We want our own continuous passive motion machine for the elbow, on a wheeled stand. It's for clinics treating people after elbow surgery: the patient sits, upper arm resting roughly level, and the machine slowly bends and straightens the joint. It has to suit either arm, and the elbow must turn about the machine's own axis. Range is from within 10° of straight to 125°, at an adjustable speed that reaches at least 1.5°/s everywhere. It carries a forearm and hand of up to 5 kg and gives 20 N m at the elbow. If the electronics fail it still mustn't push beyond 40 N m, and the arm mustn't drop in a power cut. The patient needs a stop in the free hand.

Therapists set it up alone. Give them 180 mm of height adjustment, 25° of tilt and 10° of swivel either way, and 80 mm for forearm length. The hand should turn to a comfortable angle and stay there. Nothing heavy may drop while they adjust it. Patients lean on the upper arm rest; allow 150 N. Whatever touches skin comes off for washing. The base should stay within 650 x 550 mm, however the wheels are turned, and the whole thing under 20 kg. It runs on 220 V and 60 W at most, and has to be built for IEC 60601-1, finger traps included.

We're a small specialist maker and sell through dealers, so their fitters must reach the electronics and do routine care with hand tools. Plan on 300 a year. It should cost us about €900 to build, and that volume won't pay for big tooling.

## Design

**What the arm asks of the machine**

The 20 N m at the elbow sizes the drive. A 5 kg forearm acting 170 mm from the joint takes 50 N x 0.17 m = 8.5 N m of it, and the same weight would drop the arm in a power cut. The 150 N lean sizes the stand. The rest's middle lies 263 mm ahead of the tilt pin with the housing level, and 307 mm with it tipped fully down, so the tilt must hold 150 x 0.307 = 46 N m besides the head's own unbalance, about 16 or 19 with the frame fully flexed, and the flexed forearm's 50 x 0.405 = 20.

Either arm must fit, so the forearm lies between two rails, and everything at the hinge comes in pairs.

**Moving the elbow from below**

A gearmotor on the hinge is the obvious drive. A 30 W motor at 3,000 rpm gives 0.095 N m, so 20 N m needs about 300:1 at 70% efficiency. That gearbox would sit beside the elbow on one side, and need a brake, though my screw needs one too. A swinging linear actuator holds by itself, but its cable flexes every cycle and the housing must leave room for its swing.

I put a fixed screw in the housing instead. Its carriage pushes two 98 mm links, which turn 92 mm cranks on the forearm frame. The sensors stand still, so no internal cable crosses a moving joint.

The effective lever is 37 mm at full extension, 92 in mid-range and 165 at full flexion. With 3.4 N m for the frame's own weight, the worst thrust is therefore 23.4 / 0.037 = 630 N, at extension. On a Tr14 x 3 screw at 30% efficiency that takes 630 x 0.003 / (2π x 0.3) = 1.0 N m; the 25:1 gearmotor gives 2. At 120 rpm the carriage runs at 6 mm/s, so the slowest place is full flexion: 6 / 165 = 0.036 rad/s, or 2.1°/s. The controller can slow the motor toward extension.

Two 6000 bearings take thrust both ways, and a 608 floats at the rear. The carriage slides on two 10 mm hardened rods. The links press it sideways with 275 N at extension and 195 N at flexion, both near a block, where the rods are stiffest.

**A force limit that doesn't trust the controller**

The lever changes more than fourfold, so one current limit can't serve the whole range. A slide potentiometer, moved by the carriage, sets the motor bridge's limit directly, without the controller. At 51° it is 0.39 A: with 0.15 A idle and 1,290 N per ampere on a greased screw, (0.39 - 0.15) x 1,290 x 0.0925 = 29 N m. Toward extension the lever shrinks fast. A straight line from 51° to 30 N m at the end, or 0.78 A, would allow (0.61 - 0.15) x 1,290 x 0.081 = 48 N m at 28°. A small network on the main board therefore bends the limit to follow the lever: 0.27 A at full flexion, 0.36 at 105°, 0.39 at 51°, 0.44 at 20° and 0.72 at full extension. Over the range I estimate 25 to 33 N m, plus 3.4 from the frame's weight in extension. A broken track lead takes the limit to nothing.

A short inside the bridge escapes this limit. A shunt in the motor's lead, with a network of its own, therefore drops the stop relay at 0.04 A more.

The price is that every machine must be set against a torque gauge.

**Fingers, slots and the cover**

The carriage must reach the links through the housing's sides. An open 17 mm slot would admit fingers, and a brush would collect dirt. A rigid guard fills each slot flush and leaves a 7.8 mm slit, under the 8 mm limit. Only a 6.5 mm pin passes. At 20 N m on the arm near extension each pin carries 345 N, 19.5 mm from its post: 345 x 19.5 / 26.5 mm³ = 254 N/mm². That calls for hardened 42CrMo4, ground where it fits.

The pin clears the slit by only about half a millimetre, so the cover must sit accurately. It rests on three seats of each chassis wall, which also take the patient's lean.

The cover is nearly 500 mm long. An injection tool of that size can't be carried by 300 a year, so it is vacuum formed from ABS, with 3° of side draft, and its openings are routed. Only the console and the two halves of the hand unit are injection moulded, in small tools. The chassis is a laser-cut, bent 3 mm steel channel; the blocks and carriage are milled aluminium.

**Lining up the joint**

The upper arm's cushion lies 35 mm under the hinge axis and the forearm's 33 mm under it. The forearm tray slopes 8° to the rails. It is forked at the elbow, so that only the cushion comes close to the deck. At the extension buffers the tray keeps 25 mm above crest and console.

The frame is TIG-welded stainless steel. The bow slides 100 mm in its 16 mm rails, and puts the grip 269 to 369 mm from the hinge along them. Three disc springs press the grip's yoke on a brake lining with 950 N, so the hand can turn and stay.

**Nothing drops when eased**

A plain telescopic column would let about 11 kg fall when its knob is loosened. A 100 N gas spring inside carries nearly all of that weight, and stops the head 25 mm above the collar. The knob then only holds the difference and the patient's load, about 208 N. At a friction of 0.15 on pad and sleeve that asks 700 N of its M8 thread, or 1.1 N m by hand. The inner column, 22 mm with a 3 mm wall, sees about 82 N m with a flexed arm in the frame: 82,000 / 753 mm³ = 109 N/mm².

A simple tilt clamp has the same fault. Here four disc springs always press a lining on a drum of 25 mm radius with 2.2 kN. At a friction of 0.37 that holds 20 N m, more than the unbalance. The lever adds 5 kN for 67 N m.

The legs are set 67 mm toward the patient. With the housing level, the lean acts 253 mm ahead of the column; the wheels on the patient's side, turned inward at worst, touch the floor at 255. Fully tipped down, it passes them by 42 mm, which leaves 6 N m, or 13 with a flexed arm in the frame. The machine's own 182 N, centred by my estimate more than 100 mm behind those wheels, holds over 18. The swivel stops at 15° either way.

**Putting it together, and opening it again**

The drive is built between its two blocks, lowered into the chassis onto locating pins and screwed fast. Hinge brackets follow, then the cover with its console already wired, then the service tray from below. The carriage pins then go in through the slits. The finished housing is pinned into the fork, and the limb frame is added.

Supply and main board sit on the service tray, which comes off from below with four screws. Its leads have 100 mm to spare. Four more screws open a hatch for greasing the screw. Casters, motor, bearings, gas spring, supply, switches and grip are bought.

**Against the brief**

- Either arm, and an axis in line with the elbow: met by the symmetrical frame and cushion heights; fit to be tested on people.
- Range: 125° met, but the straight end missed. The program's flexion angle runs from 3 to 125°; with the deck's and the tray's slopes, the cushions then stand at 13.5 to 135.5° to each other. Cranks welded on 6° further round give 7.5 to 129.5°; crest and console must then be lowered to keep the tray's 25 mm gap.
- Speed: met, 2.1°/s at the slowest place.
- 5 kg forearm: met. Near extension it takes 8.5 N m and the frame 3.4, together 11.9. The controller turns back at 20 plus 3.4; on a dry screw, with 810 N per ampere, it does so at 23.4 x 810 / 1,290 = 14.7, still enough.
- 20 N m: met on fresh grease, missed as it dries. At full extension the limit allows (0.72 - 0.15) x 1,290 x 0.037 = 27 N m, and lifting the frame takes 3.4 of them. Ageing grease lowers it, and on a dry screw the controller turns back with only 14.7 - 3.4 = 11.3 N m on the arm; the controller must turn back later, as far as the limit allows, and tests must set the greasing interval.
- 40 N m ceiling: to be tested; estimated at 33 plus 3.4. If the bridge shorts, the shunt trips at worst near 12°, at (0.63 - 0.15) x 1,290 x 0.057 = 35 N m plus 3.4. That leaves little to spare, and how far the torque rises while the relay opens must be measured.
- Power cut: met. A freshly greased screw reaches about 48% efficiency, and one begins to run back at 50%, so the motor has a brake that grips without current. Even on a screw without friction, 20 N m at the elbow and the frame's weight put only 630 x 0.003 / (2π x 25) = 0.012 N m on it, and it holds 0.1.
- Patient's stop: met. The button, on a 1.5 m cord that reaches the lap, drops the motor's relay, which stays out until start is pressed.
- Height, tilt and swivel: met, with 216 mm, 30° and 15° either way. The elbow axis stands 824 to 1,040 mm high with the housing level.
- Set up alone: to be tested. Raising the tilt takes up to 20 + 19 = 39 N m, or 113 N at the housing's end, until the balance spring relieves it.
- Forearm length: met, 100 mm. Held by its knobs alone, the bow could be pulled right out once they are eased, so a set screw in each clamp runs in a groove of its leg and stops it.
- Hand angle: met, held by about 3 N m. A push above about 60 N at the grip can rock the yoke on its springs.
- No drop when eased: to be tested. The tilt's 20 N m rest on an assumed friction, and the unbalance reaches 19 with the frame fully flexed. A balance spring, still to be sized, must carry it.
- 150 N lean: missed when tilted down with a flexed arm in the frame. At full tilt 46 + 19 + 20 = 85 N m can act, and the lever holds 67. Level, the sum comes close to 67, so that is to be tested. A pin must lock the tilt, not friction alone; its holes still have to find room in the tongue.
- Washing: met for cushions and straps, which come off together; missed for the hand grip, which is screwed in and can only be wiped; it needs a removable cloth sleeve that opens lengthwise, as the yoke holds both ends. How the sleeve closes and keeps its place has still to be worked out. The hand unit unplugs but can't be washed either, and needs a washable cover.
- Base: met, 584 x 540 mm with wheels and pedals at their worst.
- Mass: to be weighed. The pieces add up to about 18.6 kg, without the cables and what is still to be added.
- Mains: met. With the motor at its highest limit, the supply gives 24 x (0.72 + 0.15) + 5 x 0.5 = 23 W besides the relays' coils; even at 70% efficiency that draws 33 W at 220 V, of 60 allowed.
- IEC 60601-1: missed at the cranks and links, else to be tested. The slits, and the gaps above console and collar, are drawn to it, but cranks and links run uncovered beside the housing and need a guard on each side, still to be shaped round the swinging frame. Turned inward, the wheels touch the floor 160 mm to each side of the middle. With the centre of mass about 0.7 m up, I expect the unloaded machine to stand on a slope of 160 / 700 = 0.23, or 13°. With each leg 35 mm further in, it would be about 10°, with little to spare. Leaned on at full height, on the standard's 5° slope, the load moves 990 x tan 5° = 87 mm further out, past the wheels; that must be worked out, and the legs lengthened within the 66 mm still free.
- Dealer service: met for access and greasing. Resetting the force limit needs a torque gauge.
- Volume and cost: not costed. The formed cover, bent sheet, stock tube and brushed motor serve it; the brake doesn't.

One nuisance remains: near full extension the forearm hides part of the console.

Open points:

- The model that follows doesn't yet have the cranks turned further with a lower crest and console, the tilt's balance spring and pin, the hand grip's sleeve, the hand unit's cover, the guards on cranks and links, the longer legs, or the controller's later turning back.
- All of them hold up its release.
- Mass and cost must be added up with them, and the gas spring chosen for the heavier head.

design.py (build123d, millimetres) builds the pieces and their assembly, and ends with product, the parts list, where each made piece names the folder of its shop programs. Its other words: bodies: what moves as one, the first standing still; joins: how the copies of a body hold; joints: a tree, each at 0 in the pose drawn; stops: copies that meet at the end of a range; loops: pins that close a linkage; couples: gears, screws, belts and cables; cables: drawn only; order: each copy with the way it comes from, and how far; show: about six seconds of the product at work; bends: pressed aside as the other moves; carries: the load of its use; yearly: how many are made in a year; spec: the ratings, loads, sizes and flows of such a product; drives: what moves each axis; tools: tool points with their payload. Part 1 of 4:

FILE: design.py
"""Elbow CPM machine (continuous passive motion) on a wheeled stand."""

import functools
from math import asin, atan2, copysign, cos, degrees, hypot, radians, sin, sqrt, tan

from build123d import *


def sind(angle):
    return sin(radians(angle))


def cosd(angle):
    return cos(radians(angle))


def tand(angle):
    return tan(radians(angle))


UP, DOWN = (Align.CENTER, Align.CENTER, Align.MIN), (Align.CENTER, Align.CENTER, Align.MAX)
SIDES = (-1, 1)  # near, far
CLEAR = {2: 2.4, 3: 3.4, 4: 4.5, 5: 5.5, 6: 6.6, 8: 9}  # ISO 273 clearance holes
PITCH = {2: 0.4, 3: 0.5, 4: 0.7, 5: 0.8, 6: 1, 8: 1.25, 10: 1.5}
LEAD_IN, DRILL_POINT = 0.5, 118
LOCATOR_D, LOCATOR_L, LOCATOR_SEAT, LOCATOR_HOLE = 4, 8, 4, 4.1  # ISO 8752 spring pins place what is screwed together

# ---- Pose
SWIVEL, TILT, FLEXION, GRIP_TURN, HAND_HANGS = 5, 12, 51, -6, 5
CASTER_TURNS = (-60, -35, -55, -55)

# ---- Base
WHEEL_D, WHEEL_W, WHEEL_HUB_D, TRAIL, CASTER_H, STEM_M, STEM_L = 75, 24, 50, 30, 102, 10, 15
LEG_L, LEG_W, LEG_H, LEG_R, LEG_X, LEG_Y, CASTER_X = 502, 50, 20, 3, 67, 190, 218
LEG_WALL, VENT_D, CAP_T, CAP_L, BOSS_D, BOSS_PROUD = 2, 4, 1.5, 26, 24, 3
LEG_Z = CASTER_H + BOSS_PROUD
BASE_TOP = LEG_Z + LEG_H
CROSS_W, CROSS_T, CROSS_L = 130, 3, 2 * LEG_Y - LEG_W
CROSS_STEPS = [CROSS_W / 2 - 2 * CROSS_T, (90, CROSS_T), LEG_H - 2 * CROSS_T]
FOOT_D, FOOT_H, FOOT_R = 90, 20, 5
FOOT_FLOOR, FOOT_PCD, FOOT_THREAD, FOOT_SPIGOT_D, FOOT_SPIGOT_L, FOOT_LEAD = 8, 65, 12, 30, 2, 1.5
FOOT_LOCATOR = Pos(FOOT_PCD / 2, 0) * Rot(180, 0, 0)  # the post fits one way only, with its stop strip on the far side

# ---- Column
POST_D, POST_L, STALK_D, STALK_OUT = 40, 318, 22, 166
POST_WALL, STALK_WALL, STALK_L = 2, 3, 386
COLLAR_Z = BASE_TOP + FOOT_FLOOR + POST_L
COLLAR_D, COLLAR_BARREL, COLLAR_H, COLLAR_TOP_D, KNOB_Z = 44, 62, 92, 27, 50
SPIGOT_L, COLLAR_SCREW_TURN = 20, 45
KNOB_M, COLLAR_SCREW_M = 8, 5
SLEEVE_D, SLEEVE_BORE, SLEEVE_L, PAD_D, PAD_L = 26, STALK_D + 0.25, 68, 6.5, 3
PISTON_D, PISTON_L, PISTON_FLOOR, PISTON_SCREW_Z, PISTON_SEAT = 35.6, 35, 5, (6, 21), 13.3
# A strip in the post runs in a notch of the piston: the head swivels only so far that its load stays between the casters.
SWIVEL_RANGE, STRIP_W, STRIP_T, STRIP_FROM, STRIP_L, STRIP_SCREWS, NOTCH_W, NOTCH_FLOOR = 15, 8, 4, 45, 250, (15, 125, 235), 10, 12.8
STRIP_Y = sqrt((POST_D / 2 - POST_WALL) ** 2 - (STRIP_W / 2) ** 2) - STRIP_T / 2
# A gas spring in the column carries the head, and stops it a finger's gap above the collar.
FINGER_GAP, GAS_D, GAS_ROD_D, GAS_STROKE, GAS_BUFFER_L, GAS_STUDS = 25, 15, 6, 220, 12, (8, 18)  # IEC 60601-1 table 20
# The nut on its rod runs free; once it is seated, the rod's 14 mm shoulder grips harder than the thread drags, so the rod needs no holding.
GAS_WASHER_T = 0.7  # DIN 6798 A 6.4
STALK_FALL = STALK_OUT - FINGER_GAP

# ---- Head
PLATE_L, PLATE_W, PLATE_T = 40, 70, 5
PLATE_HOLES, PLATE_LOCATORS, TILT_RANGE, TONGUE_R, TONGUE_NECK, TONGUE_PLAY, FORK_WALL, FORK_FLOOR = (26, 57), 44, 30, 25, -7, 0.4, 14, 27
PLATE_Z = COLLAR_Z + COLLAR_H + STALK_OUT
STALK_Z = PLATE_Z + PLATE_T - 2 - STALK_L
STALK_RISE = COLLAR_Z - SPIGOT_L - (STALK_Z - PISTON_FLOOR + PISTON_L)
GAS_L = PLATE_Z + PLATE_T - STALK_FALL - (BASE_TOP + FOOT_FLOOR + GAS_BUFFER_L)
PIVOT_X, PIVOT_H, PIVOT_D, PIVOT_DROP = -10, 37, 12, 62
FORK_HALF, FORK_W, FORK_HEEL, FORK_NOSE, FORK_CHIN, FORK_GAP, FORK_BROW, TONGUE_REAR, TONGUE_BELLY = 45, 72, 31, 58, -20, 44, 18, 85, -6
FORK_EDGE = 4
FLANGE_FRONT, FLANGE_T, FLANGE_HOLES, FLANGE_HOLES_X = -28, 12, (80, 56), 25
FORK_TOP = (PIVOT_DROP - FLANGE_T - FORK_HALF * sind(TILT_RANGE)) / cosd(TILT_RANGE)  # its corners stop the tilt
LEVER_M, FORK_THREAD, FORK_LEAD, POCKET_R, TONGUE_BORE, TILT_PIN_L, TONGUE_POCKET = 10, 13, 2, 6.5, PIVOT_D + 0.05, 65, (46, 62, 32, 38)
# The tongue's nose is a brake drum. Four disc springs in series, each 2.05 high when free, always press a lining on it with 2.2 kN: 20 N m, more than the head's unbalance of 16.
# The lever's stud passes through them and adds 5 kN in one stroke of 10 N m, which locks the tilt with 67 N m.
SHOE_BORE, SHOE_T, SHOE_SPIGOT_D, SHOE_SPIGOT_L, LINING_T, LEVER_SWING = 25.5, 6, 12, 2, 8, 60
KEY_X, KEYWAY_W, KEYWAY_FLOOR = 35.5, 4.2, 7.5  # a pin in the shoe's keyway keeps the lining's hollow square to the drum
TILT_DISC_SIZE, TILT_DISC_FITTED, TILT_DISC_COUNT = (12.2, 25, 1.5), 1.75, 4  # DIN 2093 A 25
SHOE_D, SHOE_X = SHOE_BORE - 0.2, TONGUE_R + LINING_T
# A threaded bush in the fork's nose sets the springs, and is secured with thread lock.
NOSE_M, NOSE_PITCH, NOSE_THREAD, SPANNER_PCD, SPANNER_HOLE = 27, 1.5, 15.5, 19, (3, 4)
NOSE_BUSH_L = FORK_NOSE - SHOE_X - SHOE_T - TILT_DISC_COUNT * TILT_DISC_FITTED
FORK_BORE, FORK_BORE_L, KEEPER_M, KEEPER_X, KEEPER_Y = PIVOT_D + 0.03, TILT_PIN_L + 0.5, 5, 16, (FORK_W + FORK_GAP) / 4  # a set screw keeps the tilt pin

# ---- Housing: x toward the patient, z up from the underside, zero over the tilt pin
COVER_FRONT, COVER_REAR, COVER_HALF, COVER_EDGE, COVER_CORNER, FRONT_DRAFT, REAR_DRAFT = -153, 346, 88, 7, 10, 6, 5
COVER_WALL = 3
SIDE_DRAFT = 3  # so that the cover leaves its tool
LEDGE_Z, LEDGE_END, CREST_Z, CREST_FROM, CREST_TO, DECK_X, DECK_FALL = 111, 9, 128, 13, 27, 68, 9.5
SADDLE_FROM, SADDLE_TO, SADDLE_HALF, SADDLE_H, SADDLE_DRAFT, SADDLE_LEANS = 130, 265, 74, 50, 6, (3, 15)
SADDLE_EDGE = 7
TROUGH_R, TROUGH_Z, TROUGH_ANGLE = 54, 7, 55  # so deep that the upper arm's pad lies 35 under the elbow hinge
SLOT_W, SLOT_R, SLOT_PAST, COVER_SCREW_X, COVER_SCREW_Z = 17, 3.5, (31, 8), (-116, 165, 308), 9
FITTING_Z, INLET_Y, FUSE_Y, SOCKET_Y, FITTING_D = 57, 51, -4, -50, 12
NEUTRAL_FUSE_AT = (-72, 62)  # the second mains fuse, on the far side
INLET_CUT, INLET_SCREWS = (28, 20), 40  # IEC 60320 C14, screw mounting
RATING_SIZE, RATING_T, RATING_Y, RATING_DROP, RIVET_D, RIVET_SPAN = (60, 36), 0.5, 45, 33, 2, 52
TRAY_T, TRAY_LIP, TRAY_PLAY, TRAY_GAP, SEAM_GAP, TRAY_NOSE, SEAM_X, STANDOFF_L = 2, 12, 0.4, 2.5, 0.8, 8, -6, 8
CLINCH_D = {3: 4.2, 4: 5.4}  # holes of self-clinching nuts and standoffs
TRAY_FLAT = COVER_HALF - COVER_WALL - TRAY_PLAY - 2 * TRAY_T * tand(45 + SIDE_DRAFT / 2)
TRAY_STEPS = [TRAY_FLAT, (90 + SIDE_DRAFT, TRAY_T), TRAY_LIP]
TRAY_FROM, TRAY_TO = COVER_FRONT + COVER_WALL + TRAY_GAP, COVER_REAR - COVER_WALL - TRAY_GAP
FEET, FEET_H = [(x, s * 70) for x in (-112, 294) for s in SIDES], 10
# The cover rests on the chassis's walls: under the console, and before and behind the saddle. They carry the arm, and keep the slits in line with the carriage pins.
CHASSIS_HALF, CHASSIS_T, CHASSIS_TOP = 58, 3, LEDGE_Z - COVER_WALL
LEDGE_SEAT = [(x, CHASSIS_TOP) for x in (-8, 5)]
DECK_SEAT, TAIL_SEAT = ([(x, LEDGE_Z - (x - DECK_X) * tand(DECK_FALL) - COVER_WALL / cosd(DECK_FALL)) for x in ends] for ends in ((169, 198), (330, 334)))
CHASSIS_SIDE = [(FLANGE_FRONT, 30), *LEDGE_SEAT, (15, DECK_SEAT[0][1]), *DECK_SEAT, (325, 61), *TAIL_SEAT, (337, 48)]
CHASSIS_STEPS = [CHASSIS_HALF - 2 * CHASSIS_T, (90, CHASSIS_T), CHASSIS_TOP - TRAY_T - 2 * CHASSIS_T]
CHASSIS_SCREWS = [(x, s * 45) for x in (-17, 180, 315) for s in SIDES]
CHASSIS_WINDOW = (195, 210, 54)  # middle, length, width
WALL_WINDOW = [(-14, 20), (50, 20), (50, 76), (24, 76)]
HATCH_SIZE, HATCH_T, HATCH_OPENING, HATCH_HOLES = (190, 80), 1.5, (170, 50), (170, 68)  # under the window, for greasing the screw
INSIDE = CHASSIS_HALF - CHASSIS_T
SUPPLY_SIZE, SUPPLY_AT, SUPPLY_HOLES = (109, 52, 33.5), (-87, 48), (98, 33)
SUPPLY_EAR, CLIP_SIZE, CLIP_EYE, CLIP_RISE, CLIP_X = 5, 12, 5, 4.5, (250, 130, 10)
MAIN_SIZE, MAIN_AT, BOARD_T, BOARD_INSET, EARTH_STUDS = (104, 84), (-87, -31), 1.6, 4.5, [(-16, 70), (24, 70)]
MAIN_PLUGS = {"J1": (34, 33), "J2": (-45, 24), "J3": (-44, -5), "J4": (44, 3), "J5": (44, -16), "J7": (-44, -19), "J8": (-18, -34)}

# ---- Console: x up the slope from its front edge
CONSOLE_X, CONSOLE_L, CONSOLE_HALF, CONSOLE_LOW, CONSOLE_SLOPE, CONSOLE_WALL, CONSOLE_R = -131, 137, 77, 10, 5.5, 2.5, 6
CONSOLE_BOSSES = [(x, s * 68.5) for x in (13, 128) for s in SIDES]
LEDGE_OPENING = (69, 98, 134)  # middle, length, width
WALL_DRAFT, POST_DRAFT, POST_TIP_D, TAPPING_PILOT, PILOT_DEPTH, WELL_D, ROOT_R = 1.5, 0.6, 5.6, 2.4, 8.5, 6.4, 0.7
OVERLAY_AT, OVERLAY_SIZE, OVERLAY_T = 69, (126, 144), 0.5
LCD_AT, LCD_VIEW, LCD_BEZEL, LCD_BOARD, LCD_HOLES, LCD_DEEP = 108, (25, 99), (34, 106), (44, 122), (37, 115), 8  # 16 x 2, large characters
PANE_SIZE, PANE_T = (30, 104), 1
KEYPAD_AT, KEYPAD_SIZE, KEYPAD_T, KEY_PITCH, TAIL_SLOT = (62, 10), (48, 62), 1, (22, 29), (3, 18)
ROCKER_AT, ROCKER_CUT, DIAL_AT, DIAL_BUSH = (35, 60), (19.4, 13), (62, -46), 7
PANEL_SIZE, PANEL_AT, PANEL_Z = (52, 72), (52, 5), 1.5
PANEL_PLUGS = {"J1": (-20, 0), "J2": (18, 0), "J3": (0, -29), "J4": (0, 29)}

# ---- Slider-crank: x along the screw from under the elbow hinge
# The lever arm is 37 at full extension, 92 through the middle of the range, and 165 at full flexion, where the link is 32 degrees short of dead centre.
# At the rear buffers the forearm tray is still a finger's gap above crest and console.
HINGE_X, HINGE_Z, HINGE_H, SLOT_FALL, CRANK_R, LINK_L, CRANK_SET, FLEXION_MIN, FLEXION_MAX = 152, 152, 104, 5, 92, 98, 145, 3, 125
TRAVEL_FROM, TRAVEL_TO = -39.5, 156


def crank_pin(flexion):
    angle = CRANK_SET - 90 - flexion - TILT + SLOT_FALL
    return CRANK_R * sind(angle), HINGE_H - CRANK_R * cosd(angle)


def carriage_x(flexion):
    x, z = crank_pin(flexion)
    return x + sqrt(LINK_L**2 - z**2)


(KNEE_X, KNEE_Z), CARRIAGE_X = crank_pin(FLEXION), carriage_x(FLEXION)
SCREW_D, SCREW_LEAD, SCREW_ROOT, JOURNAL_D, STUB_D, STUB_FLAT, LOCK_PITCH = 14, 3, 10.2, 10, 8, 3.5, 0.75  # Tr14x3
ROD_D, ROD_Y, BUSH_D, BUSH_L, BUFFER_D, BUFFER_T = 10, 30, 14, 16, 22, 4
CARRIAGE_L, CARRIAGE_HALF, CARRIAGE_R, WING_H, PEG_AT, PEG_D, PEG_PITCH = 44, 53, 23, 22, (12.5, 49), 3, 9
NUT_THREAD, CARRIAGE_BORE, PEG_HOLE = 9, SCREW_D + 2, PEG_D + 0.4
NUT_D, NUT_L, NUT_FLANGE_D, NUT_FLANGE_T, NUT_PCD, FELT_T = 22, 30, 38, 5, 29, 4
NUT_SINK = 4.5  # the heads of the nut's screws lie under the carriage's face, so that the buffers have their whole stroke
NUT_RECESS, NUT_FLOOR, NUT_SEAT = NUT_FLANGE_D + 0.5, NUT_SINK + NUT_FLANGE_T, NUT_SINK + NUT_L + FELT_T
FRONT_FACE, REAR_FACE = TRAVEL_FROM - CARRIAGE_L / 2 - BUFFER_T, TRAVEL_TO + CARRIAGE_L / 2 + BUFFER_T
BLOCK_W, BLOCK_LEAD, BLOCK_SCREW_Z, FRONT_T, FRONT_H, FRONT_LIP, REAR_T, REAR_H = 2 * INSIDE - 0.2, 1.5, 8, 22, 40, 4.5, 12, 34
BLOCK_THREAD, FRONT_BORE, REAR_BORE, ROD_BORE, COUNTERBORE_D = 11, 20, 16, ROD_D + 0.02, 7.5
FIXED_BEARING, LOOSE_BEARING = (JOURNAL_D, 26, 8), (STUB_D, 22, 7)  # 6000 and 608
BELL_D, BELL_L, BELL_BORE, MOTOR_PILOT, MOTOR_PCD, HEAD_SINK = 44, 35, 22, 25, 35, 4.2  # 42 mm gearhead face
GEARHEAD_D, GEARHEAD_L, MOTOR_D, MOTOR_L, ENCODER_L, MOTOR_SHAFT_L = 42, 36, 40, 65, 30, 15  # the encoder's cap also holds the brake
COUPLING_D, COUPLING_L, COUPLING_SCREWS, KEY_HOLE_D = 20, 25, 14, 8
SHOULDER_X = FRONT_FACE - FRONT_LIP
LOCKNUT_X = SHOULDER_X - 2 * FIXED_BEARING[2]
ROD_X = FRONT_FACE - FRONT_T
BELL_X = ROD_X - 0.25  # the bell's spigot clamps the bearings, and its face stays free
MOTOR_X = BELL_X - BELL_L
COUPLING_X = MOTOR_X + MOTOR_SHAFT_L + 1
STUB_FROM, STUB_TO, THREAD_FROM, THREAD_TO, TAIL_X = COUPLING_X + 1, LOCKNUT_X - 7, FRONT_FACE + 6, REAR_FACE - 5, REAR_FACE + 1
STUB_FLAT_END, LOCK_THREAD_END = STUB_TO - 2, LOCKNUT_X + 1
ROD_L = REAR_FACE + REAR_T - ROD_X
# A rigid guard fills each slot flush, all but a slit that no finger enters. A post on the carriage reaches up to it, and only the pin's hardened shank passes through.
GUARD_SLIT, GUARD_T, GUARD_LAP, GUARD_PLAY, GUARD_END = 7.8, 1.5, 8, 0.2, 2  # under 8, IEC 60601-1 table 20
PIN_ROOT_D, PIN_ROOT_L, PIN_M, PIN_THREAD, PIN_ROOT_FLATS, PIN_FLATS_L = 14, 26, 10, 15, 12, 5  # post and pin are screwed in with thread lock
PIN_NECK_D, PIN_NECK_L, PIVOT_THREAD, END_THREAD = 7.7, 2.5, 8, 14
PIN_D, PIN_COLLAR_L = 12, 7
PIN_SHANK_D, PIN_SOCKET, PIN_FILLET, PIN_FLATS, PIN_WASHER_T = 6.5, 10, 1.5, 10, 1.2
PIN_TIP_M, PIN_TIP_L, PIN_TIP_NECK, PIN_TIP_THREAD = 5, 8, (3.7, 2), 9.5
SENSOR_L, SENSOR_SIDE, SENSOR_Z, SENSOR_SCREWS = 220, 12, 19, 204
SENSOR_X = (TRAVEL_FROM + TRAVEL_TO) / 2 + PEG_AT[0]
# A subminiature microswitch trips with its lever's nose 10.7 from its holes. In wide holes, each is set to trip 0.9 before the buffers.
SWITCH_SIZE, SWITCH_HOLES, SWITCH_BACK, SWITCH_TABS, SWITCH_SETTING = (19.8, 6.4, 10.2), 9.5, 2.9, 3.3, 4.5
SWITCH_NOSE, SWITCH_FREE, SWITCH_PRESSED = 11, 13.5, 9.9
SWITCH_Z = WING_H / 2 + SWITCH_PRESSED
SWITCH_X = [end + s * (CARRIAGE_L / 2 - SWITCH_NOSE) for end, s in zip((TRAVEL_FROM, TRAVEL_TO), SIDES)]

# ---- Elbow hinge and limb frame: x along the rails from the hinge, z toward the arm
BRACKET_T, BRACKET_R, BRACKET_FOOT, BRACKET_WAIST = 6, 18, (127, 179), 100
TIE_D, TIES, TIE_EDGE, BRACKET_LOCATORS = 12, [(114, 83.5), (192, 77.5)], 8, [(127, 82), (179, 79)]
STUD_D, STUD_BORE, STUD_FLANGE_D, STUD_FLANGE_T, END_PLAY, FRAME_PLAY, BUSH_FLANGE_T = 12, 6.2, 20, 1.8, 0.3, 0.2, 1
HUB_D, HUB_L, HUB_RAIL = 28, 22, 10
HUB_SPIGOT_D, HUB_BORE, HUB_SOCKET = 22, 14, 10
CRANK_T, CRANK_W, CRANK_EYE, LINK_T, LINK_W, LINK_BORE = 6, 16, 34, 5, 18, 10
HUB_CAP_D, STUD_SCREW_L, HUB_CAP_SINK = 34, 45, 13.44  # ISO 10642 M6
PIVOT_SLEEVE_D, PIVOT_SLEEVE_BORE, PIVOT_HEAD_D, PIVOT_HEAD_T = 8, 5.2, 14, 4
PIVOT_SLEEVE_L = LINK_T + BUSH_FLANGE_T + END_PLAY
STUD_Y = CHASSIS_HALF + BRACKET_T
HUB_Y = STUD_Y + STUD_FLANGE_T + FRAME_PLAY + BUSH_FLANGE_T
CRANK_Y, RAIL_Y = HUB_Y + HUB_L, HUB_Y + HUB_RAIL
LINK_FACE = CRANK_Y + CRANK_T
HUB_CAP_Y = LINK_FACE + BUSH_FLANGE_T + END_PLAY
HUB_CAP_T = CHASSIS_HALF + STUD_SCREW_L - HUB_CAP_Y  # its screw ends flush in the bracket
RAIL_D, RAIL_WALL, CLAMP_X, CLAMP_D, CLAMP_L, CLAMP_SOCKET, CLAMP_KNOB = 16, 1.5, 166, 24, 24, 8, 15
RAIL_L = CLAMP_X + CLAMP_SOCKET - HUB_SOCKET
TAB_X, TAB_W, TAB_T, TAB_FROM, TAB_SCREW, TAB_GAP = (42, 153), 22, 5, 10, 16, 0.25
# The cradle slopes from the elbow toward the grip. Its pad lies 33 under a line through the hinge, and the upper arm's 35, so that the elbow turns on the hinge's axis.
CRADLE_R, CRADLE_T, CRADLE_ANGLE, CRADLE_WING, CRADLE_DROP, CRADLE_SLOPE, CRADLE_FROM, CRADLE_TO = 60, 1.5, 27, 27, 42.5, 8, 28, 215
CRADLE_STEPS = [(CRADLE_ANGLE, CRADLE_R - CRADLE_T), CRADLE_WING]
CRADLE_FORK, CRADLE_FORK_R = 80, 4  # up to here the tray is forked, and only the cushion comes nearer the deck than a finger's gap
FOAM_T, CLOTH_T, CUSHION_FROM, CUSHION_TO, CUSHION_WING, CUSHION_SIDE, CUSHION_RISE = 6, 1, 12, 228, 22, 59, 16
CUSHION_T = FOAM_T + 2 * CLOTH_T
CUSHION_STEPS = [(CRADLE_ANGLE, CRADLE_R - CRADLE_T - CUSHION_T), CUSHION_WING, (CUSHION_SIDE, CUSHION_T), CUSHION_RISE]
# Each strap is 50 mm hook-and-loop webbing. It runs right round the tray and the arm, and its ends overlap, so that it lets out by 70 or more.
STRAP_T, STRAP_W, STRAP_X, STRAP_ARCH, STRAP_KNEE, STRAP_LAYER, STRAP_TUCK = 2, 50, (54, 165), (0, 40, 44), 6, 2.2, 120
BAND_T, BAND_X, BAND_W, BAND_WRAP = 2, 216, 24, 240
BOW_D, BOW_WALL, BOW_R, BOW_FROM, BOW_KINK, BOW_ANGLE, BOW_RISE, REACH_OUT = 12, 2, 20, 40, 350, 40, 52, 70
# A set screw in each clamp runs in a groove of the bow's leg, so that the bow can't be pulled right out.
STOP_M, STOP_TOP, GROOVE_W, GROOVE_T = 4, 11, 4.4, 1.2
GROOVE_FROM, GROOVE_TO = CLAMP_X + CLAMP_KNOB - REACH_OUT - STOP_M / 2, CLAMP_X + CLAMP_KNOB + BOW_FROM - HUB_SOCKET + STOP_M / 2 + 1
RAIL_SEAT, BOW_SEAT, CLAMP_BORE = RAIL_D + 0.1, BOW_D + 0.2, BOW_D + 0.4
BAR_D, BAR_L, BAR_SOCKET, BAR_FLAT, BAR_FLAT_L = 20, 112, 23, 8.5, 20
BAR_X, BAR_Z = BOW_KINK + BOW_RISE * cosd(BOW_ANGLE), BOW_RISE * sind(BOW_ANGLE)
YOKE_T, YOKE_W, YOKE_IN, YOKE_REACH, WASHER_T = 4, 20, 102, 80, 2
# Three disc springs in series, each 1.25 high when free, press the yoke on a brake lining with 950 N: it holds 3 N m.
DISC_SIZE, DISC_FITTED, DISC_COUNT = (8.2, 16, 0.9), 1, 3  # DIN 2093 A 16
GRIP_SLEEVE_L = WASHER_T + YOKE_T + DISC_COUNT * DISC_FITTED
YOKE_BORE = PIVOT_SLEEVE_D + 0.1
YOKE_STEPS = [YOKE_IN / 2 - YOKE_T, (90, YOKE_T), YOKE_REACH + YOKE_W / 2 - 2 * YOKE_T]
AXLE_D, GRIP_D, GRIP_FLARE_D, GRIP_L = 16, 29, 38, 100

# ---- Upper arm rest: x along the deck, z up from the trough's floor
REST_FROM, REST_L, REST_WING, CUFF_X, CUFF_ARCH = 132, 124, 26, 185, (0, 46, 52)
# A tray on spacers leaves room for the strap to pass under it.
SEAT_T, SEAT_GAP, SEAT_WING, SEAT_FROM, SEAT_TO, SEAT_SCREW_X, SEAT_SCREW, SEAT_SINK, NUT_STRIP = 2, 2.5, 20, 136, 252, (146, 240), 9.5, 6.72, (104, 10, 3)
SEAT_STEPS = [(TROUGH_ANGLE, TROUGH_R - SEAT_GAP - SEAT_T), SEAT_WING]
REST_STEPS = [(TROUGH_ANGLE, SEAT_STEPS[0][1] - CUSHION_T), REST_WING]
BUCKLE_D, BUCKLE_SPAN, BUCKLE_OUT, BUCKLE_LEAN, BUCKLE_LAP, BUCKLE_FOLD = 4, 14, 38, 115, 12, 196

# ---- Hand unit: x from its middle toward the cord, z out of its back
HAND_ROWS = [(0, 0, 108, 58), (8, -1, 104, 56), (15, -4, 91, 49), (20, -8, 70, 37), (23, -12, 40, 20)]  # z, middle, length, width
HAND_BASE_H, HAND_WALL, HAND_SCREWS, BUTTON_X, BUTTON_D, BUTTON_BODY, CORD_D, CORD_DROP, PLUG_L = 9, 2, (-32, 2), 24, 12, 16, 3, 86, 46


def moved(frame, x=0, y=0, z=0):
    return frame * Pos(x, y, z)


ALONG_X, BACK_X = Rot(0, 90, 0), Rot(0, -90, 0)  # a piece's z along +x, along -x
OUTWARD = {-1: Rot(90, 0, 0), 1: Rot(-90, 0, 0)}  # a piece's z out of the near side, the far side
FLIP = Rot(180, 0, 0)
COLLAR_FIXING = Pos(0, 0, -SPIGOT_L / 2) * Rot(0, 0, COLLAR_SCREW_TURN) * ALONG_X
COLUMN = Rot(0, 0, SWIVEL)
HEAD = moved(COLUMN, PIVOT_X, 0, PLATE_Z + PLATE_T + PIVOT_H)
TILTED = HEAD * Rot(0, -TILT, 0)
UNIT = moved(TILTED, z=PIVOT_DROP)
DECK = Pos(DECK_X, 0, LEDGE_Z) * Rot(0, DECK_FALL, 0)
SLIDE = Pos(HINGE_X, 0, HINGE_Z) * Rot(0, SLOT_FALL, 0) * Pos(0, 0, -HINGE_H)
END_FACE = Location(Plane((COVER_FRONT + FITTING_Z * tand(FRONT_DRAFT), 0, FITTING_Z), (0, -1, 0), (-cosd(FRONT_DRAFT), 0, sind(FRONT_DRAFT))))
FLANK = {s: Location(Plane((0, s * COVER_HALF, 0), (1, 0, 0), (0, s * cosd(SIDE_DRAFT), sind(SIDE_DRAFT)))) for s in SIDES}
SLOPE = Pos(0, 0, CONSOLE_LOW) * Rot(0, -CONSOLE_SLOPE, 0)
WING = {s: Rot(0, 0, 90 - 90 * s) * Pos(0, 0, CRADLE_R) * Rot(CRADLE_ANGLE, 0, 0) * Pos(0, 0, -CRADLE_R) for s in SIDES}
TROUGH = moved(DECK, z=TROUGH_Z)
TROUGH_WING = {s: Pos(0, 0, TROUGH_R) * Rot(s * TROUGH_ANGLE, 0, 0) * Pos(0, 0, -TROUGH_R) for s in SIDES}
DRIVE, CONSOLE = UNIT * SLIDE, moved(UNIT, CONSOLE_X, 0, LEDGE_Z)
PANEL, CARRIAGE, ELBOW = CONSOLE * SLOPE, moved(DRIVE, CARRIAGE_X), moved(UNIT, HINGE_X, 0, HINGE_Z)
ARM = ELBOW * Rot(0, FLEXION + TILT, 0) * Rot(0, 0, 180)
SWIVEL_PIN = moved(ARM, BAR_X - BAR_FLAT, 0, BAR_Z) * BACK_X * Rot(0, 0, GRIP_TURN)
YOKE = moved(SWIVEL_PIN, z=WASHER_T)
PLUG = moved(UNIT * END_FACE, -SOCKET_Y)
CORD_TOP = moved(PLUG, z=PLUG_L + 10).position + (0, 0, -10)
HAND = Pos(CORD_TOP + (0, 0, -CORD_DROP)) * Rot(0, 0, SWIVEL - 10) * BACK_X * Rot(0, -HAND_HANGS, 0) * Pos(-HAND_ROWS[0][2] / 2, 0, CORD_D / 2)


def grid(size, at=(0, 0)):
    return [(at[0] + i * size[0] / 2, at[1] + j * size[1] / 2) for i in SIDES for j in SIDES]


def ring(pcd):
    return grid((pcd * sind(45),) * 2)


def mounts(size, at=(0, 0)):
    return grid([v - 2 * BOARD_INSET for v in size], at)


def on_flank(side, x, z):
    """The place on the cover's side at x and z, with its own z pointing out."""
    return moved(FLANK[side], x, -side * z / cosd(SIDE_DRAFT))


def slot_on_flank(side):
    middle = moved(SLIDE, SLOT_X).position
    return on_flank(side, middle.X, middle.Z) * Rot(0, 0, side * SLOT_FALL)


SLOT_L = TRAVEL_TO - TRAVEL_FROM + sum(SLOT_PAST)
SLOT_X = TRAVEL_FROM - SLOT_PAST[0] + SLOT_L / 2
FLANGE_SCREWS = grid(FLANGE_HOLES, (FLANGE_HOLES_X, 0))
FLANGE_LOCATORS = [(FLANGE_HOLES_X, s * FLANGE_HOLES[1] / 2) for s in SIDES]
HATCH_SCREWS = grid(HATCH_HOLES, (CHASSIS_WINDOW[0], 0))
PISTON_SCREWS = [Pos(0, 0, z) * OUTWARD[-1] for z in PISTON_SCREW_Z]
NOTCHES = {s: Rot(0, 0, s * SWIVEL_RANGE) * Pos(s * (NOTCH_W - STRIP_W) / 2, NOTCH_FLOOR) for s in SIDES}
NOSE, SHOE_KEY = Pos(-FORK_NOSE, 0, 0) * BACK_X, Pos(-KEY_X, 0, FORK_BROW)
SPANNER_HOLES = [Pos(s * SPANNER_PCD / 2, 0, 0) for s in SIDES]
FORK_LOCATORS = [Pos(-PIVOT_X, s * PLATE_LOCATORS / 2, -PIVOT_H) * FLIP for s in SIDES]
GAS_SEAT = Pos(-PIVOT_X, 0, -PIVOT_H) * FLIP
FORK_FEET = [Pos(*p, -PIVOT_H) * FLIP for p in grid(PLATE_HOLES, (-PIVOT_X, 0))]
BLOCK_SCREWS = [(x, s * BLOCK_SCREW_Z) for x in (FRONT_FACE - FRONT_T / 2, REAR_FACE + REAR_T / 2) for s in SIDES]
BLOCK_RESTS = [(FRONT_FACE - FRONT_T / 2, -(FRONT_H + LOCATOR_D) / 2), (REAR_FACE + REAR_T / 2, -(REAR_H + LOCATOR_D) / 2)]
BLOCK_ENDS = [Pos(0, s * BLOCK_W / 2, z * BLOCK_SCREW_Z) * OUTWARD[s] for s in SIDES for z in SIDES]
SWITCH_SCREWS = [(x + s * SWITCH_HOLES / 2, SWITCH_Z) for x in SWITCH_X for s in SIDES]
SENSOR_FIXINGS = [(SENSOR_X + s * SENSOR_SCREWS / 2, SENSOR_Z) for s in SIDES]
SEAT_SCREWS = [moved(TROUGH_WING[s], x, s * SEAT_SCREW) for s in SIDES for x in SEAT_SCREW_X]


def wall(side, x, z, out=CHASSIS_HALF, frame=DRIVE):
    return moved(frame, x, side * out, z) * OUTWARD[side]


def chassis_locators(frame=Pos()):
    """The pins in the chassis's walls, each from its inner end outward: two on a side carry the drive, two place a hinge bracket."""
    return [place for s in SIDES for place in (*[wall(s, *p, CHASSIS_HALF - LOCATOR_L, frame * SLIDE) for p in BLOCK_RESTS], *[wall(s, *p, INSIDE, frame) for p in BRACKET_LOCATORS])]


# ---- Sketches and features that several pieces share
def corner(sketch, x, y):
    return sketch.vertices().sort_by_distance((x, y, 0))[0]


def half_section(*points):
    """The section of a turned piece from (diameter, z) points; a third number chamfers that corner."""
    with BuildSketch() as section:
        Polygon(*[(p[0] / 2, p[1]) for p in points], align=None)
        for p in points:
            if len(p) > 2:
                chamfer(corner(section, p[0] / 2, p[1]), p[2])
    return Plane.XZ * section.sketch


def tube_section(outside, bore, z0, z1, edge=0):
    edges = (edge,) if edge else ()
    return half_section((bore, z0), (outside, z0, *edges), (outside, z1, *edges), (bore, z1))


def drilled(d, depth):
    """The section of a blind hole from z = 0 down, with the drill's point."""
    return half_section((0, 0), (d, 0), (d, -depth), (0, -depth - d / 2 / tand(DRILL_POINT / 2)))


def tap_drill(m):
    return {8: 6.8}.get(m, m - PITCH[m])


def tap_run(m):
    """How much deeper than its thread a blind hole is drilled."""
    return round(3 * PITCH[m] + 0.2)


@functools.cache
def tapped(m, depth):
    """A blind tapped hole from z = 0 down, as a tool body."""
    with BuildPart() as hole:
        Cylinder(m / 2, depth, align=DOWN)
        revolve(drilled(tap_drill(m), depth + tap_run(m)), Axis.Z)
    return hole.part


def plain_hole(d, depth):
    """A blind drilled hole from z = 0 down, as a tool body."""
    with BuildPart() as hole:
        revolve(drilled(d, depth), Axis.Z)
    return hole.part


def walk(t, steps):
    """Stations (across, up, heading) on the underside of a strip, from its middle out. A step is a flat's length, or a bend's (angle, inner radius)."""
    x = y = heading = 0
    stations = [(x, y, heading)]
    for step in steps:
        if isinstance(step, tuple):
            angle, r = step[0], step[1] + t if step[0] > 0 else -step[1]
            x, y = x + r * (sind(heading + angle) - sind(heading)), y - r * (cosd(heading + angle) - cosd(heading))
            heading += angle
        else:
            x, y = x + step * cosd(heading), y + step * sind(heading)
        stations.append((x, y, heading))
    return stations


def both_ways(steps):
    """The steps of a whole strip, from one edge to the other."""
    middle = (2 * steps[0][0], steps[0][1]) if isinstance(steps[0], tuple) else 2 * steps[0]
    return [*steps[:0:-1], middle, *steps[1:]]


def strip_outline(t, steps):
    """The section of a strip that starts at the origin, along X."""
    with BuildSketch() as section:
        with BuildLine():
            for rise in (0, t):
                face = lambda s: (s[0] - rise * sind(s[2]), s[1] + rise * cosd(s[2]))
                for k, step in enumerate(steps):
                    start, end = walk(t, steps[: k + 1])[-2:]
                    if isinstance(step, tuple):
                        ThreePointArc(face(start), face(walk(t, [*steps[:k], (step[0] / 2, step[1])])[-1]), face(end))
                    else:
                        Line(face(start), face(end))
            Line((0, 0), (0, t))
            Line(end[:2], face(end))
        make_face()
    return section.sketch


def strip_section(t, steps, x=0):
    """The section, across X at x, of a strip that is bent alike on both sides of its middle."""
    across, up, heading = walk(t, steps)[-1]
    return Plane.YZ.offset(x) * Pos(-across, up) * Rot(0, 0, -heading) * strip_outline(t, both_ways(steps))


def edge_round(t, steps, r, lift=0):
    """The circle (across, up, radius) that lies on the underside of a strip at its edge."""
    across, up, heading = walk(t, steps)[-1]
    return across - r * sind(heading), up + r * cosd(heading) + lift, r


def wrap(rounds, first, last, lap=0):
    """The place of its end, and the steps, of a strap that runs round circles (across, up, radius), clockwise where the radius is negative.
    It begins with a flat lap and so many degrees on the first circle, and ends with so many on the last."""
    under = [(y, z, r + STRAP_T * (r > 0)) for y, z, r in rounds]
    runs = [(degrees(atan2(z1 - z0, y1 - y0) - asin((r1 - r0) / hypot(y1 - y0, z1 - z0))), sqrt(hypot(y1 - y0, z1 - z0) ** 2 - (r1 - r0) ** 2)) for (y0, z0, r0), (y1, z1, r1) in zip(under, under[1:])]
    turns = [first, *[copysign(1, r) * (h1 - h0) % 360 for (_, _, r), (h0, _), (h1, _) in zip(rounds[1:], runs, runs[1:])], last]
    bends = [(copysign(turn, r), abs(r)) for turn, (_, _, r) in zip(turns, rounds)]
    steps = [*[lap] * bool(lap), *[step for bend, (_, length) in zip(bends, runs) for step in (bend, length)], bends[-1]]
    return Pos(0, *under[0][:2]) * Rot(runs[0][0] - bends[0][0], 0, 0) * Pos(0, -lap, -under[0][2]), steps


def inner_steps(steps, depth, short=0):
    """The steps of a layer that lies so deep under the face of a cushion, and ends so far short of its edge."""
    return [*[(s[0], s[1] + depth) if isinstance(s, tuple) else s for s in steps[:-1]], steps[-1] - short]


def foam_steps(steps):
    return inner_steps(steps, CLOTH_T, FOAM_T + CLOTH_T)


def back_steps(steps):
    return inner_steps(steps, FOAM_T + CLOTH_T)


def cloth_steps(steps):
    """The cloth on a cushion's face: at each edge it turns down over the foam to its seam with the back."""
    return [*inner_steps(steps, 0, FOAM_T + CLOTH_T), (-90, FOAM_T)]


def forearm_loop():
    """The forearm strap: from under its own tail, round cushion and tray, and over the arm a second time."""
    (y, z, r), (knee_y, knee_z, knee) = edge_round(CUSHION_T, CUSHION_STEPS, CUSHION_T / 2, CRADLE_T), edge_round(CRADLE_T, CRADLE_STEPS, STRAP_KNEE)
    return wrap([STRAP_ARCH, (-y, z, r), (-knee_y, knee_z, knee), (0, CRADLE_R, CRADLE_R), (knee_y, knee_z, knee), (y, z, r),
                 (*STRAP_ARCH[:2], STRAP_ARCH[2] + STRAP_LAYER), (-y, z, r + STRAP_LAYER)], STRAP_TUCK, 20)


BUCKLE = Pos(moved(TROUGH_WING[1], CUFF_X + STRAP_W / 2, BUCKLE_OUT, SEAT_GAP - STRAP_T - BUCKLE_D / 2).position) * Rot(BUCKLE_LEAN, 0, 0)  # on its lower bar


def upper_arm_loop():
    """The upper arm strap: from the buckle under the tray, over the arm, through the buckle, and back on itself."""
    lower, upper = ((p.Y, p.Z, BUCKLE_D / 2) for p in (BUCKLE.position, moved(BUCKLE, y=BUCKLE_SPAN).position))
    (y, z, r), (knee_y, knee_z, knee) = edge_round(CUSHION_T, REST_STEPS, CUSHION_T / 2, SEAT_GAP + SEAT_T), edge_round(SEAT_T, SEAT_STEPS, STRAP_T, SEAT_GAP)
    return wrap([lower, (0, TROUGH_R, SEAT_GAP - TROUGH_R), (-knee_y, knee_z, -knee), (-y, z, -r), (*CUFF_ARCH[:2], -CUFF_ARCH[2]), upper,
                 (*CUFF_ARCH[:2], CUFF_ARCH[2] + STRAP_LAYER), (-y, z, r + STRAP_LAYER)], BUCKLE_FOLD, 20, BUCKLE_LAP)


def rail_height(x):
    """How high the rails' axes stand over the cradle's underside at its x."""
    return CRADLE_DROP - x * tand(CRADLE_SLOPE)


def band_steps():
    """The wrist band: under the cushion, over the bow's leg and round it."""
    steps = [(CRADLE_ANGLE, CRADLE_R - CRADLE_T), CUSHION_WING]
    x, y, _ = walk(BAND_T, steps)[-1]
    bend, loop = 2 * CUSHION_T, BOW_D / 2 + BAND_W / 2 * tand(CRADLE_SLOPE) + 0.3
    dx, dy = RAIL_Y - x - bend * sind(CRADLE_ANGLE), rail_height(BAND_X + BAND_W / 2) - CRADLE_T + BAND_T - y + bend * cosd(CRADLE_ANGLE)
    heading = degrees(atan2(dy, dx) - asin((bend - loop) / hypot(dx, dy)))
    return [*steps, (heading - CRADLE_ANGLE, bend), sqrt(dx**2 + dy**2 - (bend - loop) ** 2), (-BAND_WRAP, loop)]


# ---- Base
def make_leg():
    with BuildPart() as leg:
        with BuildSketch(Plane.YZ):
            RectangleRounded(LEG_W, LEG_H, LEG_R)
            RectangleRounded(LEG_W - 2 * LEG_WALL, LEG_H - 2 * LEG_WALL, LEG_R - LEG_WALL, mode=Mode.SUBTRACT)
        extrude(amount=LEG_L / 2, both=True)
        with BuildSketch(Plane.XZ):
            Trapezoid(LEG_L + 2, LEG_H + 2, 45)
        extrude(amount=LEG_W, both=True, mode=Mode.INTERSECT)
        with Locations(*[(s * CASTER_X, 0, 0) for s in SIDES]):
            Cylinder(BOSS_D / 2, LEG_H, align=DOWN, mode=Mode.SUBTRACT)
        Cylinder(VENT_D / 2, LEG_H, align=DOWN, mode=Mode.SUBTRACT)  # vents the welded tube
    return leg.part


def make_leg_cap():
    with BuildPart() as cap:
        with BuildSketch():
            RectangleRounded(CAP_L, LEG_W - 1, LEG_R)
        extrude(amount=CAP_T)
    return cap.part


def make_caster_boss():
    with BuildPart() as boss:
        revolve(tube_section(BOSS_D - 0.2, STEM_M, 0, BOSS_PROUD + LEG_H - LEG_WALL, LEAD_IN), Axis.Z)
    return boss.part


def make_cross_member():
    with BuildPart() as member:
        extrude(strip_section(CROSS_T, CROSS_STEPS, -CROSS_L / 2), CROSS_L, dir=(1, 0, 0))
        Hole(FOOT_SPIGOT_D / 2 + 0.25)
        with Locations(*ring(FOOT_PCD)):
            Hole(CLEAR[8] / 2)
        with Locations((0, FOOT_LOCATOR.position.X)):
            Hole(CLEAR[4] / 2)
    return member.part


def make_foot_flange():
    with BuildPart() as flange:
        seat = POST_D + 0.2
        revolve(half_section((CLEAR[6], -FOOT_SPIGOT_L), (FOOT_SPIGOT_D, -FOOT_SPIGOT_L, LEAD_IN), (FOOT_SPIGOT_D, 0), (FOOT_D, 0, LEAD_IN), (FOOT_D, FOOT_H),
                             (seat, FOOT_H, LEAD_IN), (seat, FOOT_FLOOR), (CLEAR[6], FOOT_FLOOR, FOOT_LEAD)), Axis.Z)
        fillet(flange.edges().group_by(Axis.Z)[-1].sort_by(SortBy.LENGTH)[-1], FOOT_R)
        with Locations(*[Pos(*p) * FLIP for p in ring(FOOT_PCD)]):
            add(tapped(8, FOOT_THREAD), mode=Mode.SUBTRACT)
        with Locations(FOOT_LOCATOR):
            add(plain_hole(LOCATOR_D, LOCATOR_SEAT + 1), mode=Mode.SUBTRACT)
    return flange.part


# ---- Column
def make_outer_column():
    with BuildPart() as post:
        revolve(tube_section(POST_D, POST_D - 2 * POST_WALL, 0, POST_L), Axis.Z)
        with Locations(Pos(0, 0, POST_L) * COLLAR_FIXING):
            Cylinder(CLEAR[COLLAR_SCREW_M] / 2, POST_D, align=UP, mode=Mode.SUBTRACT)
        with Locations(*[Pos(0, 0, STRIP_FROM + z) * OUTWARD[1] for z in STRIP_SCREWS]):
            Cylinder(CLEAR[4] / 2, POST_D, align=UP, mode=Mode.SUBTRACT)
    return post.part


def make_stop_strip():
    with BuildPart() as strip:
        Box(STRIP_W, STRIP_T, STRIP_L, align=UP)
        with Locations(*[Pos(0, 0, z) * OUTWARD[1] for z in STRIP_SCREWS]):
            Hole(4 / 2)
    return strip.part


def make_collar():
    with BuildPart() as collar:
        spigot, mouth = POST_D - 2 * POST_WALL - 0.25, STALK_D + 1
        revolve(half_section((SLEEVE_D, -SPIGOT_L, LEAD_IN), (spigot, -SPIGOT_L, LEAD_IN), (spigot, 0), (COLLAR_D, 0, LEAD_IN), (COLLAR_D, COLLAR_BARREL),
                             (COLLAR_TOP_D, COLLAR_H), (mouth, COLLAR_H), (mouth, SLEEVE_L), (SLEEVE_D, SLEEVE_L)), Axis.Z)
        with Locations(Pos(0, 0, KNOB_Z) * BACK_X):
            Cylinder(KNOB_M / 2, COLLAR_D, align=UP, mode=Mode.SUBTRACT)
        with Locations(COLLAR_FIXING):
            Cylinder(COLLAR_SCREW_M / 2, COLLAR_D, align=UP, mode=Mode.SUBTRACT)
    return collar.part


def make_guide_sleeve():
    with BuildPart() as sleeve:
        revolve(tube_section(SLEEVE_D - 0.1, SLEEVE_BORE, 1 - SPIGOT_L, SLEEVE_L, LEAD_IN), Axis.Z)
        with Locations(COLLAR_FIXING):
            Cylinder(CLEAR[COLLAR_SCREW_M] / 2, SLEEVE_D, align=UP, mode=Mode.SUBTRACT)  # the sleeve slips in and is turned until the pad enters; the collar screw's tip keeps it
        with Locations(Pos(0, 0, KNOB_Z) * BACK_X):
            Cylinder(tap_drill(KNOB_M) / 2, SLEEVE_D, align=UP, mode=Mode.SUBTRACT)
    return sleeve.part


def make_pressure_pad():
    with BuildPart() as pad:
        revolve(tube_section(PAD_D, 0, 0, PAD_L, 0.3), Axis.Z)
    return pad.part


def make_inner_column():
    with BuildPart() as stalk:
        revolve(tube_section(STALK_D, STALK_D - 2 * STALK_WALL, 0, STALK_L), Axis.Z)
        with Locations(*PISTON_SCREWS):
            Cylinder(4 / 2, STALK_D, align=UP, mode=Mode.SUBTRACT)
    return stalk.part


def make_guide_piston():
    with BuildPart() as piston:
        seat, bore, top = STALK_D + 0.1, STALK_D - 2 * STALK_WALL, PISTON_L - PISTON_FLOOR
        revolve(half_section((bore, -PISTON_FLOOR), (PISTON_D, -PISTON_FLOOR, 1), (PISTON_D, top, LEAD_IN), (seat, top, LEAD_IN), (seat, 0), (bore, 0)), Axis.Z)
        with Locations(*NOTCHES.values()):
            Box(NOTCH_W, PISTON_D, 2 * PISTON_L, align=(Align.CENTER, Align.MIN, Align.CENTER), mode=Mode.SUBTRACT)
        with Locations(*[moved(place, z=PISTON_D / 2) for place in PISTON_SCREWS]):
            CounterBoreHole(CLEAR[4] / 2, COUNTERBORE_D / 2, PISTON_D / 2 - PISTON_SEAT, PISTON_D / 2)
    return piston.part


# ---- Head
def make_head_plate():
    with BuildPart() as plate:
        with BuildSketch():
            RectangleRounded(PLATE_L, PLATE_W, 4)
            Circle(STALK_D / 2 + 0.1, mode=Mode.SUBTRACT)
            with Locations(*grid(PLATE_HOLES)):
                Circle(CLEAR[5] / 2, mode=Mode.SUBTRACT)
            with Locations(*[(0, s * PLATE_LOCATORS / 2) for s in SIDES]):
                Circle(LOCATOR_HOLE / 2, mode=Mode.SUBTRACT)
        extrude(amount=PLATE_T)
    return plate.part


def fork_outline():
    with BuildSketch() as side:
        Polygon((-FORK_NOSE, FORK_CHIN), (-FORK_HEEL, -PIVOT_H), (FORK_HEEL, -PIVOT_H), (FORK_HALF, 0), (FORK_HALF, FORK_TOP), (-FORK_HALF, FORK_TOP), (-FORK_NOSE, FORK_BROW), align=None)
        fillet([corner(side, -FORK_NOSE, FORK_CHIN), corner(side, -FORK_HEEL, -PIVOT_H)], 8)
        fillet(corner(side, FORK_HALF, 0), 40)
    return Plane.XZ * side.sketch

def make_head_fork():
    with BuildPart() as fork:
        extrude(fork_outline(), FORK_W / 2, both=True)
        fillet([e for f in fork.faces().filter_by(Plane.XZ) for e in f.edges()], FORK_EDGE)
        with BuildSketch(Plane.XY.offset(-FORK_FLOOR)):
            with Locations((FORK_WALL, 0)):
                RectangleRounded(2 * FORK_HALF, FORK_GAP, POCKET_R)
        extrude(amount=2 * FORK_HALF, mode=Mode.SUBTRACT)
        with Locations((0, 0, FORK_BROW)):
            Box(3 * FORK_HALF, FORK_GAP, FORK_HALF, align=UP, mode=Mode.SUBTRACT)
        with Locations(*[Pos(FORK_HALF - FORK_LEAD, s * FORK_GAP / 2) * Rot(0, 0, -45) for s in SIDES]):
            Box(2 * FORK_LEAD, 2 * FORK_LEAD, 2 * FORK_HALF, align=(Align.MIN, Align.MIN, Align.CENTER), mode=Mode.SUBTRACT)
        with Locations(Pos(0, FORK_W / 2, 0) * OUTWARD[1]):
            add(plain_hole(PIVOT_D - 0.2, FORK_BORE_L + 1), mode=Mode.SUBTRACT)
            add(bearing_seat(FORK_BORE, FORK_BORE_L), mode=Mode.SUBTRACT)
        with Locations(Pos(KEEPER_X, KEEPER_Y, 0) * ALONG_X):
            Cylinder(CLEAR[KEEPER_M] / 2, FORK_HALF, align=UP, mode=Mode.SUBTRACT)
            Cylinder(KEEPER_M / 2, KEEPER_X, align=DOWN, mode=Mode.SUBTRACT)
        with Locations(NOSE):
            Cylinder(SHOE_BORE / 2, FORK_NOSE, align=DOWN, mode=Mode.SUBTRACT)
            Cylinder(NOSE_M / 2, NOSE_THREAD, align=DOWN, mode=Mode.SUBTRACT)
        with Locations(SHOE_KEY):
            Cylinder(LOCATOR_D / 2, FORK_BROW, align=DOWN, mode=Mode.SUBTRACT)
        with Locations(GAS_SEAT):
            Cylinder(6 / 2, PIVOT_H - FORK_FLOOR, align=DOWN, mode=Mode.SUBTRACT)
        with Locations(*FORK_FEET):
            add(tapped(5, FORK_THREAD), mode=Mode.SUBTRACT)
        with Locations(*FORK_LOCATORS):
            add(plain_hole(LOCATOR_D, LOCATOR_SEAT), mode=Mode.SUBTRACT)
    return fork.part


def tongue_outline():
    with BuildSketch() as side:
        under = PIVOT_DROP - FLANGE_T
        Circle(TONGUE_R)
        Polygon((TONGUE_NECK, TONGUE_BELLY), (TONGUE_REAR, TONGUE_BELLY), (TONGUE_REAR, PIVOT_DROP), (FLANGE_FRONT, PIVOT_DROP), (FLANGE_FRONT, under), (TONGUE_NECK, under), align=None)
        fillet([corner(side, TONGUE_NECK, TONGUE_R), corner(side, TONGUE_NECK, under), corner(side, TONGUE_R, TONGUE_BELLY)], 8.5)
        fillet(corner(side, TONGUE_REAR, TONGUE_BELLY), 3)
    return Plane.XZ * side.sketch


def tongue_pocket():
    with BuildSketch(Plane.XY.offset(PIVOT_DROP)) as pocket:
        with Locations((TONGUE_POCKET[0], 0)):
            RectangleRounded(*TONGUE_POCKET[1:3], 8.5)
    return pocket.sketch


def make_tilt_block():
    with BuildPart() as block:
        cheek = (FORK_GAP - TONGUE_PLAY) / 2
        extrude(tongue_outline(), cheek, both=True)
        with Locations(((FLANGE_FRONT + TONGUE_REAR) / 2, 0, PIVOT_DROP)):
            Box(TONGUE_REAR - FLANGE_FRONT, FORK_W, FLANGE_T, align=DOWN)
        extrude(tongue_pocket(), -TONGUE_POCKET[3], mode=Mode.SUBTRACT)
        with Locations(Pos(0, cheek, 0) * OUTWARD[1]):
            add(bearing_seat(TONGUE_BORE, FORK_GAP), mode=Mode.SUBTRACT)
        with Locations(*[(*p, PIVOT_DROP) for p in FLANGE_SCREWS]):
            Cylinder(6 / 2, FLANGE_T, align=DOWN, mode=Mode.SUBTRACT)
        with Locations(*[(*p, PIVOT_DROP) for p in FLANGE_LOCATORS]):
            add(plain_hole(LOCATOR_D, LOCATOR_SEAT), mode=Mode.SUBTRACT)
    return block.part


def make_shoe_lining():
    with BuildPart() as lining:
        Cylinder(SHOE_D / 2, 2 * LINING_T, align=UP)
        with Locations(Pos(0, 0, SHOE_X) * OUTWARD[1]):
            Cylinder(TONGUE_R, FORK_GAP, mode=Mode.SUBTRACT)
    return lining.part


def shoe_keyway():
    with BuildSketch() as keyway:
        with Locations((KEYWAY_FLOOR, 0)):
            RectangleRounded(SHOE_D / 2, KEYWAY_W, LOCATOR_D / 2, align=(Align.MIN, Align.CENTER))
    return keyway.sketch


def make_clamp_shoe():
    with BuildPart() as shoe:
        end = SHOE_T + SHOE_SPIGOT_L
        revolve(half_section((0, 0), (SHOE_D, 0, 0.3), (SHOE_D, SHOE_T), (SHOE_SPIGOT_D, SHOE_T), (SHOE_SPIGOT_D, end, 0.3), (0, end)), Axis.Z)
        extrude(shoe_keyway(), SHOE_T, mode=Mode.SUBTRACT)
    return shoe.part


def make_clamp_bush():
    with BuildPart() as bush:
        revolve(tube_section(NOSE_M, LEVER_M, -NOSE_BUSH_L, 0, 0.8), Axis.Z)
        with Locations(*SPANNER_HOLES):
            add(plain_hole(*SPANNER_HOLE), mode=Mode.SUBTRACT)
    return bush.part


# ---- Housing
@functools.cache
def cover_body(inset, below=0):
    """The cover as a solid, inset from its outer face and run on below its rim."""
    rear_z = (LEDGE_Z - (COVER_REAR - DECK_X) * tand(DECK_FALL)) / (1 - tand(DECK_FALL) * tand(REAR_DRAFT))
    rear, front = (COVER_REAR - rear_z * tand(REAR_DRAFT), rear_z), (COVER_FRONT + LEDGE_Z * tand(FRONT_DRAFT), LEDGE_Z)
    bends = [(DECK_X, LEDGE_Z, 25), (CREST_TO, CREST_Z, 25), (CREST_FROM, CREST_Z, 9), (LEDGE_END, LEDGE_Z, 3)]
    with BuildSketch() as side:
        Polygon((COVER_FRONT - 30 * tand(FRONT_DRAFT), -30), (COVER_REAR + 30 * tand(REAR_DRAFT), -30), rear, *[b[:2] for b in bends], front, align=None)
        for x, z, r in bends:
            fillet(corner(side, x, z), r)
        if inset:
            offset(amount=-inset, kind=Kind.INTERSECTION)
    with BuildPart() as hull:
        extrude(Plane.XZ * side.sketch, 2 * COVER_HALF, both=True)
        with BuildSketch(Plane.YZ):
            with Locations((0, -below)):
                Trapezoid(2 * (COVER_HALF - inset + below * tand(SIDE_DRAFT)), 2 * CREST_Z, 90 - SIDE_DRAFT, align=(Align.CENTER, Align.MIN))
        extrude(amount=2 * COVER_REAR, both=True, mode=Mode.INTERSECT)
        fillet([e for e in hull.edges() if e.bounding_box().size.Z > 2 * (CREST_Z - LEDGE_Z) and abs((e % 0.5).Z) > 0.9], COVER_CORNER - inset)
        walls = [f for f in hull.faces() if f.bounding_box().min.Z < 1]
        fillet([e for f in walls for e in f.edges() if e.bounding_box().min.Z > 1], COVER_EDGE - inset)
    root = 12
    with BuildSketch() as trough:
        apex = TROUGH_Z + TROUGH_R - (TROUGH_R + inset) / cosd(TROUGH_ANGLE)
        Polygon((0, apex), *[(s * 2 * SADDLE_HALF, apex + 2 * SADDLE_HALF * tand(TROUGH_ANGLE)) for s in SIDES[::-1]], align=None)
        fillet(corner(trough, 0, apex), TROUGH_R + inset)
    with BuildSketch() as across:
        with Locations((0, -root)):
            Trapezoid(2 * (SADDLE_HALF - inset + root * tand(SADDLE_DRAFT)), 2 * SADDLE_H, 90 - SADDLE_DRAFT, align=(Align.CENTER, Align.MIN))
        add(trough.sketch, mode=Mode.SUBTRACT)
        fillet(across.vertices().group_by(Axis.Y)[-1], SADDLE_EDGE + 1 - inset)
    with BuildPart() as saddle:
        extrude(Plane.YZ * across.sketch, 2 * SADDLE_TO, dir=(1, 0, 0))
        front, rear = ([(x - z * tand(lean), z) for z in (-2 * root, 2 * SADDLE_H)] for x, lean in zip((SADDLE_FROM + inset, SADDLE_TO - inset), SADDLE_LEANS))
        with BuildSketch(Plane.XZ):
            Polygon(front[0], *rear, front[1], align=None)
        extrude(amount=COVER_HALF, both=True, mode=Mode.INTERSECT)
        ends = [f for f in saddle.faces().filter_by(GeomType.PLANE) if abs(f.normal_at().X) > 0.9]
        fillet([e for f in ends for e in f.edges() if e.center().Z > 1 - root], SADDLE_EDGE - inset)
    with BuildPart() as body:
        add(hull.part)
        add(DECK * saddle.part)
        fillet(body.edges(Select.NEW), 2 + inset)
    return body.part


# The cover's openings (place, length, width, corner) and holes (places, diameter)
LEDGE_CUT = (Pos(CONSOLE_X + LEDGE_OPENING[0], 0, LEDGE_Z), *LEDGE_OPENING[1:], 6)
BRACKET_X = sum(BRACKET_FOOT) / 2
